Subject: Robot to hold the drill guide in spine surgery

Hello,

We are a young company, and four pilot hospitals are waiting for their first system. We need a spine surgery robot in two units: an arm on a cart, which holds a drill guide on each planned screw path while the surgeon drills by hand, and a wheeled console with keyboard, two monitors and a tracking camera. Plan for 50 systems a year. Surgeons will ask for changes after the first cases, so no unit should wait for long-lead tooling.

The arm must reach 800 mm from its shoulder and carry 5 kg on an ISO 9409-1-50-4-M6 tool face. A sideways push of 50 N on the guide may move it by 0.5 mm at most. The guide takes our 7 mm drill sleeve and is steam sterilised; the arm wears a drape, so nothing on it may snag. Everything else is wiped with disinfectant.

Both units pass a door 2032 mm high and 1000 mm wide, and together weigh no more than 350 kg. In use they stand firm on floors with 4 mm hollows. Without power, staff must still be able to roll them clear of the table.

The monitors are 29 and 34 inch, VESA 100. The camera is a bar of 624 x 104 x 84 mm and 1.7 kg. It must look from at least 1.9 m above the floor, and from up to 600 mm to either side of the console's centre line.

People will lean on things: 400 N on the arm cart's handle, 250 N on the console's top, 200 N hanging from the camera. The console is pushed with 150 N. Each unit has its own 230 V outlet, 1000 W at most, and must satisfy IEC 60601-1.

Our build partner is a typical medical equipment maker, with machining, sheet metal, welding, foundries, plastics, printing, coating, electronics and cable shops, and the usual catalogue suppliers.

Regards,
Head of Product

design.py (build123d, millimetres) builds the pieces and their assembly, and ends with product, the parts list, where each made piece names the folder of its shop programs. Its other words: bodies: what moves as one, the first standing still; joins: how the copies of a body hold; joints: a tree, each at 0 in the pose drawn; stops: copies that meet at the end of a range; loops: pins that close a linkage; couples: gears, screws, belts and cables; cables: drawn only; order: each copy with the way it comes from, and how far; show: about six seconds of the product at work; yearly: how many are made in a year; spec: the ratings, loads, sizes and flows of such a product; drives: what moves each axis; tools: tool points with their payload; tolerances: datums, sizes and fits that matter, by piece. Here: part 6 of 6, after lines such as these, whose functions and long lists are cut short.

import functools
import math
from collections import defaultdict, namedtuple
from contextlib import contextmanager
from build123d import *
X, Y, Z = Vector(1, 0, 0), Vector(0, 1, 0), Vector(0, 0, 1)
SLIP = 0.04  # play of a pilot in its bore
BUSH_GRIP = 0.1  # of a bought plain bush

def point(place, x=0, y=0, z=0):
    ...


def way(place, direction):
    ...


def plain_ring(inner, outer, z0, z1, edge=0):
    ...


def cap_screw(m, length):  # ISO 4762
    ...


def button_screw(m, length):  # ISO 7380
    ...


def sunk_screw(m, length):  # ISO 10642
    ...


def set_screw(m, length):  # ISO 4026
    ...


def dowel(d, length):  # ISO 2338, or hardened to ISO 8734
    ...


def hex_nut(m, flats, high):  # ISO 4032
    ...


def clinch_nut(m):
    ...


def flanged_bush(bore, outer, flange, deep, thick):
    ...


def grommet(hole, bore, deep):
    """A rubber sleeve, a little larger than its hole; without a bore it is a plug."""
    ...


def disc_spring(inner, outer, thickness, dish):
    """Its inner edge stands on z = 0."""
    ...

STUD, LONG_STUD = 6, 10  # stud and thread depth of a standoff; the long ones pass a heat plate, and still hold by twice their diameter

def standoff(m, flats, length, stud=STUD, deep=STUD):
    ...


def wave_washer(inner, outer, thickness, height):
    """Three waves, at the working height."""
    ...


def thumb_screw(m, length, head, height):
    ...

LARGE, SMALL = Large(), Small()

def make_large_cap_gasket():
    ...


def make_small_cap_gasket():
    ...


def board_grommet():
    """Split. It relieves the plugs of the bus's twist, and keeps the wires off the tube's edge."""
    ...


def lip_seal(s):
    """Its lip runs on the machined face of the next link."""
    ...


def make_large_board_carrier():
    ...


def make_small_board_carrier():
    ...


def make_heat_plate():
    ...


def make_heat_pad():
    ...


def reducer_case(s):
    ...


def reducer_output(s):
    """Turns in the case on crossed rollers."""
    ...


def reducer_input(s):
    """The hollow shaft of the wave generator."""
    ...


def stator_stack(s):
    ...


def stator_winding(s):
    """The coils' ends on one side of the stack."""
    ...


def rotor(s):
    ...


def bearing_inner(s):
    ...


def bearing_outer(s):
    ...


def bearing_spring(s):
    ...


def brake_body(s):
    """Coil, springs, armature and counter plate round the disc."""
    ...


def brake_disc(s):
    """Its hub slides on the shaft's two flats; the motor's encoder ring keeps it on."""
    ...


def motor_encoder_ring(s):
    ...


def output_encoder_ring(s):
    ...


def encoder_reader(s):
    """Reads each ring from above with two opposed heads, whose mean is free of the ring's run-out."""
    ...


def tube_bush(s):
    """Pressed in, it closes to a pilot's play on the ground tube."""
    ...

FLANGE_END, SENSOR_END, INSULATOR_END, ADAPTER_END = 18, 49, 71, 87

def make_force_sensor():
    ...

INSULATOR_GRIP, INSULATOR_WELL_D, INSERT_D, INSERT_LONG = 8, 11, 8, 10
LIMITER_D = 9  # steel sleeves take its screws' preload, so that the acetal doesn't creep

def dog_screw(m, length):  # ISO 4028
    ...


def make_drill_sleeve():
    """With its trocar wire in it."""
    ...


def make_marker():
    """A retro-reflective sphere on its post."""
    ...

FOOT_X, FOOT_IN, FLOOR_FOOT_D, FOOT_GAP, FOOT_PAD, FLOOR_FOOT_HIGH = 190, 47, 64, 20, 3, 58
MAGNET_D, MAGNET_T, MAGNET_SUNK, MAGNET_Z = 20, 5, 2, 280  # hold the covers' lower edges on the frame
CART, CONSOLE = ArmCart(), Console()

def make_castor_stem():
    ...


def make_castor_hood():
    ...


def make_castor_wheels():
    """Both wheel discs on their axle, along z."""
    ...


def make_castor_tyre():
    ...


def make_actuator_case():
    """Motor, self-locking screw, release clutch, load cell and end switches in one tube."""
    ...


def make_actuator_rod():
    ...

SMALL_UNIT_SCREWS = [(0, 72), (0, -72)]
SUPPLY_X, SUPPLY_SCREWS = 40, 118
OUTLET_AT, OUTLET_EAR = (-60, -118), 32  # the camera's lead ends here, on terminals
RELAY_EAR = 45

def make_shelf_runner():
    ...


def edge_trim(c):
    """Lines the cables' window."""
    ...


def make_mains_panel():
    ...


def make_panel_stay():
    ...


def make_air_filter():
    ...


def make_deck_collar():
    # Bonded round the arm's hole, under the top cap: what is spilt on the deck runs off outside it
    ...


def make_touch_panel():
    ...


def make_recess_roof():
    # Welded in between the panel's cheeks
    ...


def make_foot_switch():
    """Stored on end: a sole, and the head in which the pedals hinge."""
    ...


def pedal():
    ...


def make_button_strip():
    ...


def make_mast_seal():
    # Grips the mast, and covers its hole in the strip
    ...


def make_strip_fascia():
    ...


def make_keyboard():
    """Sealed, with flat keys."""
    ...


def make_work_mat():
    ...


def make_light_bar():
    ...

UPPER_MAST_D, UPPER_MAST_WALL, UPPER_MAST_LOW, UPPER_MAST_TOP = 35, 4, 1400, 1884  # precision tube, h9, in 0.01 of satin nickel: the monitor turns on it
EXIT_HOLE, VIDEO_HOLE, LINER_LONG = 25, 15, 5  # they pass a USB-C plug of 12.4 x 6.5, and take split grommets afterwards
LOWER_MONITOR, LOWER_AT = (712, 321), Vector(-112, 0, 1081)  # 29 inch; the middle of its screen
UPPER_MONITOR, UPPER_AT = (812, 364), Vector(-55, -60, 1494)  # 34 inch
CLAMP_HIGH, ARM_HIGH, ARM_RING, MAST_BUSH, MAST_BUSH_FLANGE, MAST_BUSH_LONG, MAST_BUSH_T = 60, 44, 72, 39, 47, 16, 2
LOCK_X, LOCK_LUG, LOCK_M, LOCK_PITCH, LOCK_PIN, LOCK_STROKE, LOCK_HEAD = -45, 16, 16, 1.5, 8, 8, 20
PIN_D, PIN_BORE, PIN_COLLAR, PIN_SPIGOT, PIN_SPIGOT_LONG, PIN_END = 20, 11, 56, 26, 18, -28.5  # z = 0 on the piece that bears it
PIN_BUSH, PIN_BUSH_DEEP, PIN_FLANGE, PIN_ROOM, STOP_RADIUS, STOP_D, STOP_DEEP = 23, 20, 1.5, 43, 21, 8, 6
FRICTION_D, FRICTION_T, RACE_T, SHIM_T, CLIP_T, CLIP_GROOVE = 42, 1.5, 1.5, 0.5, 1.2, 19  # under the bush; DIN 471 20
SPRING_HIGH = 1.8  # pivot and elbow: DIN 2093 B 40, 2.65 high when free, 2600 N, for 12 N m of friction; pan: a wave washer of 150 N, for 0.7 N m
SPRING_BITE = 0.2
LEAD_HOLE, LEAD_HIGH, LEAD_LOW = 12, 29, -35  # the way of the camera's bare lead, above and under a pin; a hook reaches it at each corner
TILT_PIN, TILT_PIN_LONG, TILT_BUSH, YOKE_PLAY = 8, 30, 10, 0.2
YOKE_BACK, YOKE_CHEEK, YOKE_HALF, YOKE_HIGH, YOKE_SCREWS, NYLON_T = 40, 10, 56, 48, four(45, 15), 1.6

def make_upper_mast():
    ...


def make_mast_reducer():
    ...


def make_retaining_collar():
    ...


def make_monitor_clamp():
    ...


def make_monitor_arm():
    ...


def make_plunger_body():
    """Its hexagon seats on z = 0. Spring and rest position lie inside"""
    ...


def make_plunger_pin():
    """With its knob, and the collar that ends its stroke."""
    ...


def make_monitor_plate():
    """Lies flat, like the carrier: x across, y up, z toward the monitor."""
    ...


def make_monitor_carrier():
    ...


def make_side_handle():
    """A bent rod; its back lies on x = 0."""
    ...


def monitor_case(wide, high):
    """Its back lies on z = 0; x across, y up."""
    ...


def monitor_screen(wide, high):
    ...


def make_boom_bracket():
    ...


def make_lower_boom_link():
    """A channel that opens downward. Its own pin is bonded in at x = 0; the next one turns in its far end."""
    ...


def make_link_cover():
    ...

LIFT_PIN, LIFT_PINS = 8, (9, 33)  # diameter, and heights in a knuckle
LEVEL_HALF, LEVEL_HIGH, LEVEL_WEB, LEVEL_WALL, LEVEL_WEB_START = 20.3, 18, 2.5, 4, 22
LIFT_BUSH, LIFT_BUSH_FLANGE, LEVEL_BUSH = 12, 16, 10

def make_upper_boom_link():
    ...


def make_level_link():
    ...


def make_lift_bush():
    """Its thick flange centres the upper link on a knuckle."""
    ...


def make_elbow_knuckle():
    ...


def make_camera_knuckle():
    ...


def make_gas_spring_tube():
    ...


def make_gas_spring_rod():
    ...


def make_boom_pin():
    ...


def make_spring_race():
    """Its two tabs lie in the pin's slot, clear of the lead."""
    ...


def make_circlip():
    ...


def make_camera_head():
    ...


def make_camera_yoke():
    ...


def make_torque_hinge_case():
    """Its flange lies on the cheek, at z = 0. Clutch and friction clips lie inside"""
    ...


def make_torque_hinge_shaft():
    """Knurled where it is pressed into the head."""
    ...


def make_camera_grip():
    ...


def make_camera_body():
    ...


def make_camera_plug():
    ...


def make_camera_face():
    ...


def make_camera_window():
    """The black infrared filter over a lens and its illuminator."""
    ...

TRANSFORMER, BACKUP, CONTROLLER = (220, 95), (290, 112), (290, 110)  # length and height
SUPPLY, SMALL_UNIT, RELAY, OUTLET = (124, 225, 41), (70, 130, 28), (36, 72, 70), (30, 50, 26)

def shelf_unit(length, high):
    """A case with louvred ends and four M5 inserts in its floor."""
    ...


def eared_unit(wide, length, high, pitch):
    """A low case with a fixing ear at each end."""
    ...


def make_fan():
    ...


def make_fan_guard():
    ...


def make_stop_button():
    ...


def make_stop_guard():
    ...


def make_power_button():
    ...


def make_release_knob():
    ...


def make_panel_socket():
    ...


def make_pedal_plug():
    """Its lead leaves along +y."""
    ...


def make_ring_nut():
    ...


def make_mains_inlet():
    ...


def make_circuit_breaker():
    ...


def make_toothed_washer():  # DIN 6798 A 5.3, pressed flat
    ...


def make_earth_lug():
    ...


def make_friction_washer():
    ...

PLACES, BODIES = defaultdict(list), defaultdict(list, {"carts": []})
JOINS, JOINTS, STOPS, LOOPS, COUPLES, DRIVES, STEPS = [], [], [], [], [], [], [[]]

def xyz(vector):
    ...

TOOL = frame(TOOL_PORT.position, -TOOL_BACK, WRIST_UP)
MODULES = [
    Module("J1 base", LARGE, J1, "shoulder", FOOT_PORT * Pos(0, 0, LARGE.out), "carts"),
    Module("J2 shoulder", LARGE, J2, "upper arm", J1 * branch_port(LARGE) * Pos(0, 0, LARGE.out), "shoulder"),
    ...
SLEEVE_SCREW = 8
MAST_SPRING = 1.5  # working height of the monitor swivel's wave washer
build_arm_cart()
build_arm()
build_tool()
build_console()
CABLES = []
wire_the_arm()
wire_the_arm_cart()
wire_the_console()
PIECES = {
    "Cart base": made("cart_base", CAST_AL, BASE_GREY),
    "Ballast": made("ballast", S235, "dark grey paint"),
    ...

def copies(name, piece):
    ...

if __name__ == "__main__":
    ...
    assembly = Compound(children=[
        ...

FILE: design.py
        *copies("Button strip", make_button_strip()),  # Button strip
        *copies("Strip fascia", make_strip_fascia()),  # Strip fascia
        *copies("Work mat", make_work_mat()),  # Work mat
        *copies("Monitor clamp", make_monitor_clamp()),  # Monitor clamp
        *copies("Monitor plate", make_monitor_plate()),  # Monitor plate
        *copies("Mast reducer", make_mast_reducer()),  # Mast reducer
        *copies("Upper mast", make_upper_mast()),  # Upper mast
        *copies("Monitor arm", make_monitor_arm()),  # Monitor arm
        *copies("Retaining collar", make_retaining_collar()),  # Retaining collar
        *copies("Monitor carrier", make_monitor_carrier()),  # Monitor carrier
        *copies("Side handle", make_side_handle()),  # Side handle
        *copies("Boom bracket", make_boom_bracket()),  # Boom bracket
        *copies("Lower boom link", make_lower_boom_link()),  # Lower boom link
        *copies("Boom pin", make_boom_pin()),  # Boom pin
        *copies("Friction washer", make_friction_washer()),  # Friction washer
        *copies("Upper boom link", make_upper_boom_link()),  # Upper boom link
        *copies("Link cover", make_link_cover()),  # Link cover
        *copies("Camera head", make_camera_head()),  # Camera head
        *copies("Camera yoke", make_camera_yoke()),  # Camera yoke
        *copies("Camera grip", make_camera_grip()),  # Camera grip
        *copies("Spring race", make_spring_race()),  # Spring race
        *copies("Large board carrier", make_large_board_carrier()),  # Large board carrier
        *copies("Large cap gasket", make_large_cap_gasket()),  # Large cap gasket
        *copies("Small board carrier", make_small_board_carrier()),  # Small board carrier
        *copies("Small cap gasket", make_small_cap_gasket()),  # Small cap gasket
        *copies("Heat plate", make_heat_plate()),  # Heat plate
        *copies("Shelf runner", make_shelf_runner()),  # Shelf runner
        *copies("Deck collar", make_deck_collar()),  # Deck collar
        *copies("Mast seal", make_mast_seal()),  # Mast seal
        *copies("Elbow knuckle", make_elbow_knuckle()),  # Elbow knuckle
        *copies("Camera knuckle", make_camera_knuckle()),  # Camera knuckle
        *copies("Level link", make_level_link()),  # Level link
        *copies("Lift bush", make_lift_bush()),  # Lift bush
        *copies("Recess roof", make_recess_roof()),  # Recess roof
        *copies("Mains panel", make_mains_panel()),  # Mains panel
        *copies("Panel stay", make_panel_stay()),  # Panel stay
        *copies("Actuator case", make_actuator_case()),  # Actuator case
        *copies("Actuator rod", make_actuator_rod()),  # Actuator rod
        *copies("Castor tyre", make_castor_tyre()),  # Castor tyre
        *copies("Castor stem", make_castor_stem()),  # Castor stem
        *copies("Castor hood", make_castor_hood()),  # Castor hood
        *copies("Castor wheels", make_castor_wheels()),  # Castor wheels
        *copies("Fan guard", make_fan_guard()),  # Fan guard
        *copies("Fan", make_fan()),  # Fan
        *copies("Air filter", make_air_filter()),  # Air filter
        *copies("Cart edge trim", edge_trim(CART)),  # Cart edge trim
        *copies("Foot driver", eared_unit(*SMALL_UNIT, SMALL_UNIT_SCREWS[0][1])),  # Foot driver
        *copies("Stop relay", eared_unit(*RELAY, RELAY_EAR)),  # Stop relay
        *copies("Toothed washer", make_toothed_washer()),  # Toothed washer
        *copies("Earth lug", make_earth_lug()),  # Earth lug
        *copies("Clinch nut M5", clinch_nut(5)),  # Clinch nut M5
        *copies("Isolating transformer", shelf_unit(*TRANSFORMER)),  # Isolating transformer
        *copies("Backup supply", shelf_unit(*BACKUP)),  # Backup supply
        *copies("Robot controller", shelf_unit(*CONTROLLER)),  # Robot controller
        *copies("Power supply", eared_unit(*SUPPLY, SUPPLY_SCREWS)),  # Power supply
        *copies("Clinch nut M4", clinch_nut(4)),  # Clinch nut M4
        *copies("Clinch nut M3", clinch_nut(3)),  # Clinch nut M3
        *copies("Nut M5", hex_nut(5, 8, 4.7)),  # Nut M5
        *copies("Mains inlet", make_mains_inlet()),  # Mains inlet
        *copies("Circuit breaker", make_circuit_breaker()),  # Circuit breaker
        *copies("Power button", make_power_button()),  # Power button
        *copies("Release knob", make_release_knob()),  # Release knob
        *copies("Ring nut", make_ring_nut()),  # Ring nut
        *copies("Panel socket", make_panel_socket()),  # Panel socket
        *copies("Magnet", plain_ring(0, MAGNET_D, 0, MAGNET_T, 0.2)),  # Magnet
        *copies("Foot switch", make_foot_switch()),  # Foot switch
        *copies("Amber pedal", pedal()),  # Amber pedal
        *copies("Blue pedal", pedal()),  # Blue pedal
        *copies("Black pedal", pedal()),  # Black pedal
        *copies("Touch panel", make_touch_panel()),  # Touch panel
        *copies("Stop button", make_stop_button()),  # Stop button
        *copies("Large reducer case", reducer_case(LARGE)),  # Large reducer case
        *copies("Large reducer output", reducer_output(LARGE)),  # Large reducer output
        *copies("Large reducer input", reducer_input(LARGE)),  # Large reducer input
        *copies("Large motor rotor", rotor(LARGE)),  # Large motor rotor

        *copies("Large bearing inner ring", bearing_inner(LARGE)),  # Large bearing inner ring
        *copies("Large bearing outer ring", bearing_outer(LARGE)),  # Large bearing outer ring
        *copies("Large bearing spring", bearing_spring(LARGE)),  # Large bearing spring
        *copies("Large stator stack", stator_stack(LARGE)),  # Large stator stack
        *copies("Large stator winding", stator_winding(LARGE)),  # Large stator winding
        *copies("Large brake", brake_body(LARGE)),  # Large brake
        *copies("Large brake disc", brake_disc(LARGE)),  # Large brake disc
        *copies("Large motor encoder ring", motor_encoder_ring(LARGE)),  # Large motor encoder ring
        *copies("Large tube bush", tube_bush(LARGE)),  # Large tube bush
        *copies("Large output encoder ring", output_encoder_ring(LARGE)),  # Large output encoder ring
        *copies("Large encoder reader", encoder_reader(LARGE)),  # Large encoder reader
        *copies("Large lip seal", lip_seal(LARGE)),  # Large lip seal
        *copies("Heat pad", make_heat_pad()),  # Heat pad
        *copies("Board grommet", board_grommet()),  # Board grommet
        *copies("Small reducer case", reducer_case(SMALL)),  # Small reducer case
        *copies("Small reducer output", reducer_output(SMALL)),  # Small reducer output
        *copies("Small reducer input", reducer_input(SMALL)),  # Small reducer input
        *copies("Small motor rotor", rotor(SMALL)),  # Small motor rotor
        *copies("Small bearing inner ring", bearing_inner(SMALL)),  # Small bearing inner ring
        *copies("Small bearing outer ring", bearing_outer(SMALL)),  # Small bearing outer ring
        *copies("Small bearing spring", bearing_spring(SMALL)),  # Small bearing spring
        *copies("Small stator stack", stator_stack(SMALL)),  # Small stator stack
        *copies("Small stator winding", stator_winding(SMALL)),  # Small stator winding
        *copies("Small brake", brake_body(SMALL)),  # Small brake
        *copies("Small brake disc", brake_disc(SMALL)),  # Small brake disc
        *copies("Small motor encoder ring", motor_encoder_ring(SMALL)),  # Small motor encoder ring
        *copies("Small tube bush", tube_bush(SMALL)),  # Small tube bush
        *copies("Small output encoder ring", output_encoder_ring(SMALL)),  # Small output encoder ring
        *copies("Small encoder reader", encoder_reader(SMALL)),  # Small encoder reader
        *copies("Small lip seal", lip_seal(SMALL)),  # Small lip seal
        *copies("Force sensor", make_force_sensor()),  # Force sensor
        *copies("Threaded insert", plain_ring(5, INSERT_D, -INSERT_LONG, 0)),  # Threaded insert
        *copies("Compression sleeve", plain_ring(6.4, LIMITER_D + BUSH_GRIP, 0, INSULATOR_GRIP)),  # Compression sleeve
        *copies("Marker", make_marker()),  # Marker
        *copies("Thumb screw M5x16", thumb_screw(5, 16, 14, 10)),  # Thumb screw M5x16
        *copies("Drill sleeve", make_drill_sleeve()),  # Drill sleeve
        *copies("Thumb screw M4x8", thumb_screw(4, SLEEVE_SCREW, 12, 8)),  # Thumb screw M4x8
        *copies("Console edge trim", edge_trim(CONSOLE)),  # Console edge trim
        *copies("Computer", shelf_unit(*CONTROLLER)),  # Computer
        *copies("Network switch", eared_unit(*SMALL_UNIT, SMALL_UNIT_SCREWS[0][1])),  # Network switch
        *copies("Large grommet", grommet(EXIT_HOLE, 19, 7)),  # Large grommet
        *copies("Light bar", make_light_bar()),  # Light bar
        *copies("Keyboard", make_keyboard()),  # Keyboard
        *copies("Grommet", grommet(VIDEO_HOLE, 7, 5)),  # Grommet
        *copies("Lower monitor", monitor_case(*LOWER_MONITOR)),  # Lower monitor
        *copies("Lower screen", monitor_screen(*LOWER_MONITOR)),  # Lower screen
        *copies("Short stop pin", dowel(STOP_D, 20)),  # Short stop pin
        *copies("Mast bush", flanged_bush(UPPER_MAST_D + 0.12 + BUSH_GRIP, MAST_BUSH + BUSH_GRIP, MAST_BUSH_FLANGE, MAST_BUSH_LONG - MAST_BUSH_T, MAST_BUSH_T)),  # Mast bush
        *copies("Mast spring washer", wave_washer(UPPER_MAST_D + 1, MAST_BUSH_FLANGE, 0.4, MAST_SPRING)),  # Mast spring washer
        *copies("Upper monitor", monitor_case(*UPPER_MONITOR)),  # Upper monitor
        *copies("Upper screen", monitor_screen(*UPPER_MONITOR)),  # Upper screen
        *copies("Cable liner", plain_ring(10, LEAD_HOLE + 0.3, 0, LINER_LONG)),  # Cable liner
        *copies("Hole plug", grommet(LEAD_HOLE, 0, 5)),  # Hole plug
        *copies("Boom bush", flanged_bush(PIN_D, PIN_BUSH + BUSH_GRIP, 30, PIN_BUSH_DEEP, PIN_FLANGE)),  # Boom bush
        *copies("Long stop pin", dowel(STOP_D, 40)),  # Long stop pin
        *copies("Boom spring washer", disc_spring(20.4, 40, 1.5, SPRING_HIGH - 1.5)),  # Boom spring washer
        *copies("Shim", plain_ring(PIN_D + 0.1, 28, 0, SHIM_T)),  # Shim
        *copies("Circlip", make_circlip()),  # Circlip
        *copies("Gas spring tube", make_gas_spring_tube()),  # Gas spring tube
        *copies("Gas spring rod", make_gas_spring_rod()),  # Gas spring rod
        *copies("Level bush", plain_ring(LIFT_PIN + 0.08, LEVEL_BUSH + SLIP, 0, LEVEL_WALL, 0.2)),  # Level bush
        *copies("Level pin", dowel(LIFT_PIN + 0.015, 40)),  # Level pin
        *copies("Lift pin", dowel(LIFT_PIN + 0.015, 50)),  # Lift pin
        *copies("Small grommet", grommet(LEAD_HOLE, 4.2, 5)),  # Small grommet
        *copies("Camera body", make_camera_body()),  # Camera body
        *copies("Camera face", make_camera_face()),  # Camera face
        *copies("Camera window", make_camera_window()),  # Camera window
        *copies("Nylon washer", plain_ring(8.4, 32, 0, NYLON_T)),  # Nylon washer
        *copies("Tilt bush", plain_ring(TILT_PIN + 0.08, TILT_BUSH + SLIP, 0, YOKE_CHEEK, 0.2)),  # Tilt bush
        *copies("Tilt pin", dowel(TILT_PIN + 0.015, TILT_PIN_LONG)),  # Tilt pin
        *copies("Torque hinge case", make_torque_hinge_case()),  # Torque hinge case
        *copies("Torque hinge shaft", make_torque_hinge_shaft()),  # Torque hinge shaft
        *copies("Pan spring washer", wave_washer(PIN_D + 1, 28, 0.5, SPRING_HIGH + SPRING_BITE)),  # Pan spring washer
        *copies("Plunger body", make_plunger_body()),  # Plunger body
        *copies("Plunger pin", make_plunger_pin()),  # Plunger pin
        *copies("Camera plug", make_camera_plug()),  # Camera plug
        *copies("Lead outlet", eared_unit(*OUTLET, OUTLET_EAR)),  # Lead outlet
        *copies("Pedal plug", make_pedal_plug()),  # Pedal plug
        *copies("Stop guard", make_stop_guard()),  # Stop guard
        *copies("Cap screw M2.5x16", cap_screw(2.5, 16)),  # Cap screw M2.5x16
        *copies("Cap screw M3x6", cap_screw(3, 6)),  # Cap screw M3x6
        *copies("Cap screw M3x8", cap_screw(3, 8)),  # Cap screw M3x8
        *copies("Cap screw M3x10", cap_screw(3, 10)),  # Cap screw M3x10
        *copies("Cap screw M3x16", cap_screw(3, 16)),  # Cap screw M3x16
        *copies("Cap screw M3x20", cap_screw(3, 20)),  # Cap screw M3x20
        *copies("Cap screw M3x25", cap_screw(3, 25)),  # Cap screw M3x25
        *copies("Cap screw M4x8", cap_screw(4, 8)),  # Cap screw M4x8
        *copies("Cap screw M4x12", cap_screw(4, 12)),  # Cap screw M4x12
        *copies("Cap screw M4x14", cap_screw(4, 14)),  # Cap screw M4x14
        *copies("Cap screw M4x16", cap_screw(4, 16)),  # Cap screw M4x16
        *copies("Cap screw M4x20", cap_screw(4, 20)),  # Cap screw M4x20
        *copies("Cap screw M4x25", cap_screw(4, 25)),  # Cap screw M4x25
        *copies("Cap screw M4x35", cap_screw(4, 35)),  # Cap screw M4x35
        *copies("Cap screw M5x8", cap_screw(5, 8)),  # Cap screw M5x8
        *copies("Cap screw M5x10", cap_screw(5, 10)),  # Cap screw M5x10
        *copies("Cap screw M5x16", cap_screw(5, 16)),  # Cap screw M5x16
        *copies("Cap screw M5x20", cap_screw(5, 20)),  # Cap screw M5x20
        *copies("Cap screw M6x16", cap_screw(6, 16)),  # Cap screw M6x16
        *copies("Cap screw M6x20", cap_screw(6, 20)),  # Cap screw M6x20
        *copies("Cap screw M6x30", cap_screw(6, 30)),  # Cap screw M6x30
        *copies("Cap screw M6x45", cap_screw(6, 45)),  # Cap screw M6x45
        *copies("Cap screw M6x60", cap_screw(6, 60)),  # Cap screw M6x60
        *copies("Cap screw M8x20", cap_screw(8, 20)),  # Cap screw M8x20
        *copies("Cap screw M8x30", cap_screw(8, 30)),  # Cap screw M8x30
        *copies("Cap screw M10x20", cap_screw(10, 20)),  # Cap screw M10x20
        *copies("Cap screw M10x25", cap_screw(10, 25)),  # Cap screw M10x25
        *copies("Cap screw M10x35", cap_screw(10, 35)),  # Cap screw M10x35
        *copies("Cap screw M10x65", cap_screw(10, 65)),  # Cap screw M10x65
        *copies("Button screw M3x6", button_screw(3, 6)),  # Button screw M3x6
        *copies("Button screw M3x8", button_screw(3, 8)),  # Button screw M3x8
        *copies("Button screw M5x12", button_screw(5, 12)),  # Button screw M5x12
        *copies("Sunk screw M3x10", sunk_screw(3, 10)),  # Sunk screw M3x10
        *copies("Sunk screw M4x12", sunk_screw(4, 12)),  # Sunk screw M4x12
        *copies("Sunk screw M4x16", sunk_screw(4, 16)),  # Sunk screw M4x16
        *copies("Sunk screw M5x12", sunk_screw(5, 12)),  # Sunk screw M5x12
        *copies("Sunk screw M6x16", sunk_screw(6, 16)),  # Sunk screw M6x16
        *copies("Sunk screw M6x25", sunk_screw(6, 25)),  # Sunk screw M6x25
        *copies("Sunk screw M8x35", sunk_screw(8, 35)),  # Sunk screw M8x35
        *copies("Set screw M6x8", set_screw(6, 8)),  # Set screw M6x8
        *copies("Set screw M6x16", set_screw(6, 16)),  # Set screw M6x16
        *copies("Set screw M6x25", dog_screw(6, 25)),  # Set screw M6x25
        *copies("Set screw M8x12", set_screw(8, 12)),  # Set screw M8x12
        *copies("Dowel 3x8", dowel(3, 8)),  # Dowel 3x8
        *copies("Dowel 3x10", dowel(3, 10)),  # Dowel 3x10
        *copies("Dowel 4x8", dowel(4, 8)),  # Dowel 4x8
        *copies("Dowel 4x12", dowel(4, 12)),  # Dowel 4x12
        *copies("Dowel 6x14", dowel(6, 14)),  # Dowel 6x14
        *copies("Dowel 8x20", dowel(8, 20)),  # Dowel 8x20
        *copies("Standoff M3x8", standoff(3, 5.5, 8)),  # Standoff M3x8
        *copies("Standoff M3x10", standoff(3, 5.5, 10, stud=LONG_STUD)),  # Standoff M3x10
        *copies("Standoff M3x35", standoff(3, 6, 35, deep=LONG_STUD)),  # Standoff M3x35
        *copies("Standoff M4x60", standoff(4, 7, 60)),  # Standoff M4x60
    ])

FEET = [joint["name"] for joint in JOINTS if joint["type"] == "slide" and joint["on"] == "carts"]
AXES = [m.name for m in MODULES]

product = {
    "name": "Spine surgery robot with tracking console",
    "yearly": 50,
    "pieces": PIECES,
    "bodies": dict(BODIES),
    # Screws in the arm, the tool, the boom and the castors go in with medium thread-locker; thumb screws and those through plastic stay dry.
    # Glue is retaining compound in round seats, epoxy on plastics, and elastic adhesive under the worktop.
    "joins": JOINS,
    "joints": JOINTS,
    "stops": STOPS,
    "loops": LOOPS,
    "couples": COUPLES,
    # The controller keeps the arm off itself and the cart, and the tool under 250 mm a second.
    "drives": DRIVES,
    "tools": [{"on": "Tool flange-1", "at": xyz(point(TOOL, z=FLANGE_END)), "payload_kg": 5}],
    # Rails
    #   230 V, 4.3 A in each cart: inlet, two-pole breaker, isolating transformer, backup supply; earth on lugs of the frame and the steel panel.
    #     The breaker's auxiliary contact holds the backup supply's remote input closed: at OFF its outputs die too, and the battery keeps its charge.
    #     With the breaker ON the backup supply bridges a power cut, and tells controller or computer by its signal lead; they park, shut down and turn it off before the battery is low.
    #   48 V, 12 A: power supply, through the controller's fuse and contactor, to the arm; the controller keeps the arm under 500 W.
    #     From the controller and from board to board: one 1.3 mm2 pair, with one keyed, latching plug of 13 A a contact at each board, and the CAN pair.
    #     The power plugs pass the 15 mm cable tubes; the 8 mm ones pass the crimped contacts, which then click into their housing.
    #   24 V, 10 A: each foot driver, through its cart's stop relay to the four actuators, and straight to the two fans. 24 V, 2 A: the controller, for panel, buttons and pedals.
    #   20 V, 5 A: the computer, for both monitors, and 24 V for the light bar. 48 V, 0.6 A over Ethernet: the network switch, for the camera.
    #   12 V and 3.3 V: on each drive board, for gate driver, controller, CAN and encoder.
    # Loads and inputs
    #   Motors J1 to J6: the bridge of the joint's own board, by two 0.5 mm2 wires a phase (13 A) on J1 to J3, and one on J4 to J6.
    #   Brakes J1 to J6: two switches in series and a 36 V clamp on that board, by the red and black pair. Encoders: its SPI port, by the grey lead.
    #   Force sensor: 48 V and CAN from J6's board, through the hollow shaft.
    #   Actuators and fans: the foot driver of their cart, a red and black pair each. Load cells: its inputs, by the grey leads. It takes its orders by a signal lead.
    #   Stop buttons: both channels of the controller's stop relay. At once it drops the feet's stop relay, and the boards halt the arm and apply the brakes;
    #     0.5 s later it drops the arm's contactor. The console's button has four contacts wired: two lie in the controller's two loops, by four poles of the
    #     link socket, and two in the loops of the console's own stop relay. So the carts' supplies stay apart, and the console's feet work without the link;
    #     at a stop from the arm cart the computer halts them. The link lead and the mains cords are plugged in only in the theatre.
    #   Without power: each cart's release knob frees its feet by four Bowden cables, and the plunger under each large cap lifts that brake.
    #   Touch panel, power button, sockets and foot switch: the controller. Keyboard, light bar and button strip: the computer.
    #   Monitors: power and video in one USB-C lead each, inside the mast. Camera: inside boom, pins and mast. Its lead is drawn in from the head, bare end first, on a cord
    #     that is laid in as the boom is built, or on the old lead; that end is pressed into the outlet's terminals, and the plug stays outside, at the camera.
    "cables": CABLES,
    "order": STEPS[0],
    "tolerances": {"together": [["Guide arm", "Marker frame"]]},  # a matched pair: screwed together, reamed, pinned, and then calibrated
    "show": [
        {"move": {"monitor lock": LOCK_STROKE}, "seconds": 0.2},
        {"move": {**dict.fromkeys(FEET, FOOT_GAP), "boom elbow": 45, "boom lift": 10, "camera pan": -60, "camera tilt": 12, "monitor swivel": 20}, "seconds": 1},
        {"move": dict(zip(AXES, (20, 15, -45, 40, 25, 25))), "seconds": 1.8},
        {"move": dict(zip(AXES, (-25, 25, -60, 45, -30, -30))), "seconds": 1.8},
        {"move": dict.fromkeys(AXES, 0), "seconds": 1.6},
    ],
    "spec": {
        "grams": 270000, "volts": 230, "watts": 1000,
        "loads": [{"on": "Handle bar-1", "newtons": 400, "way": [0, 0, -1]}, {"on": "Worktop-1", "newtons": 250, "way": [0, 0, -1]},
                  {"on": "Camera grip-1", "newtons": 200, "way": [0, 0, -1]}, {"on": "Guide arm-1", "newtons": 50, "way": [0, 1, 0]},
                  {"on": "Side handle-2", "newtons": 150, "way": xyz(way(CONSOLE.place, -X))}],
        "mates": [["Monitor plate-1", "VESA 100"], ["Monitor carrier-1", "VESA 100"], ["Tool flange-1", "PCD 50"]],
    },
}
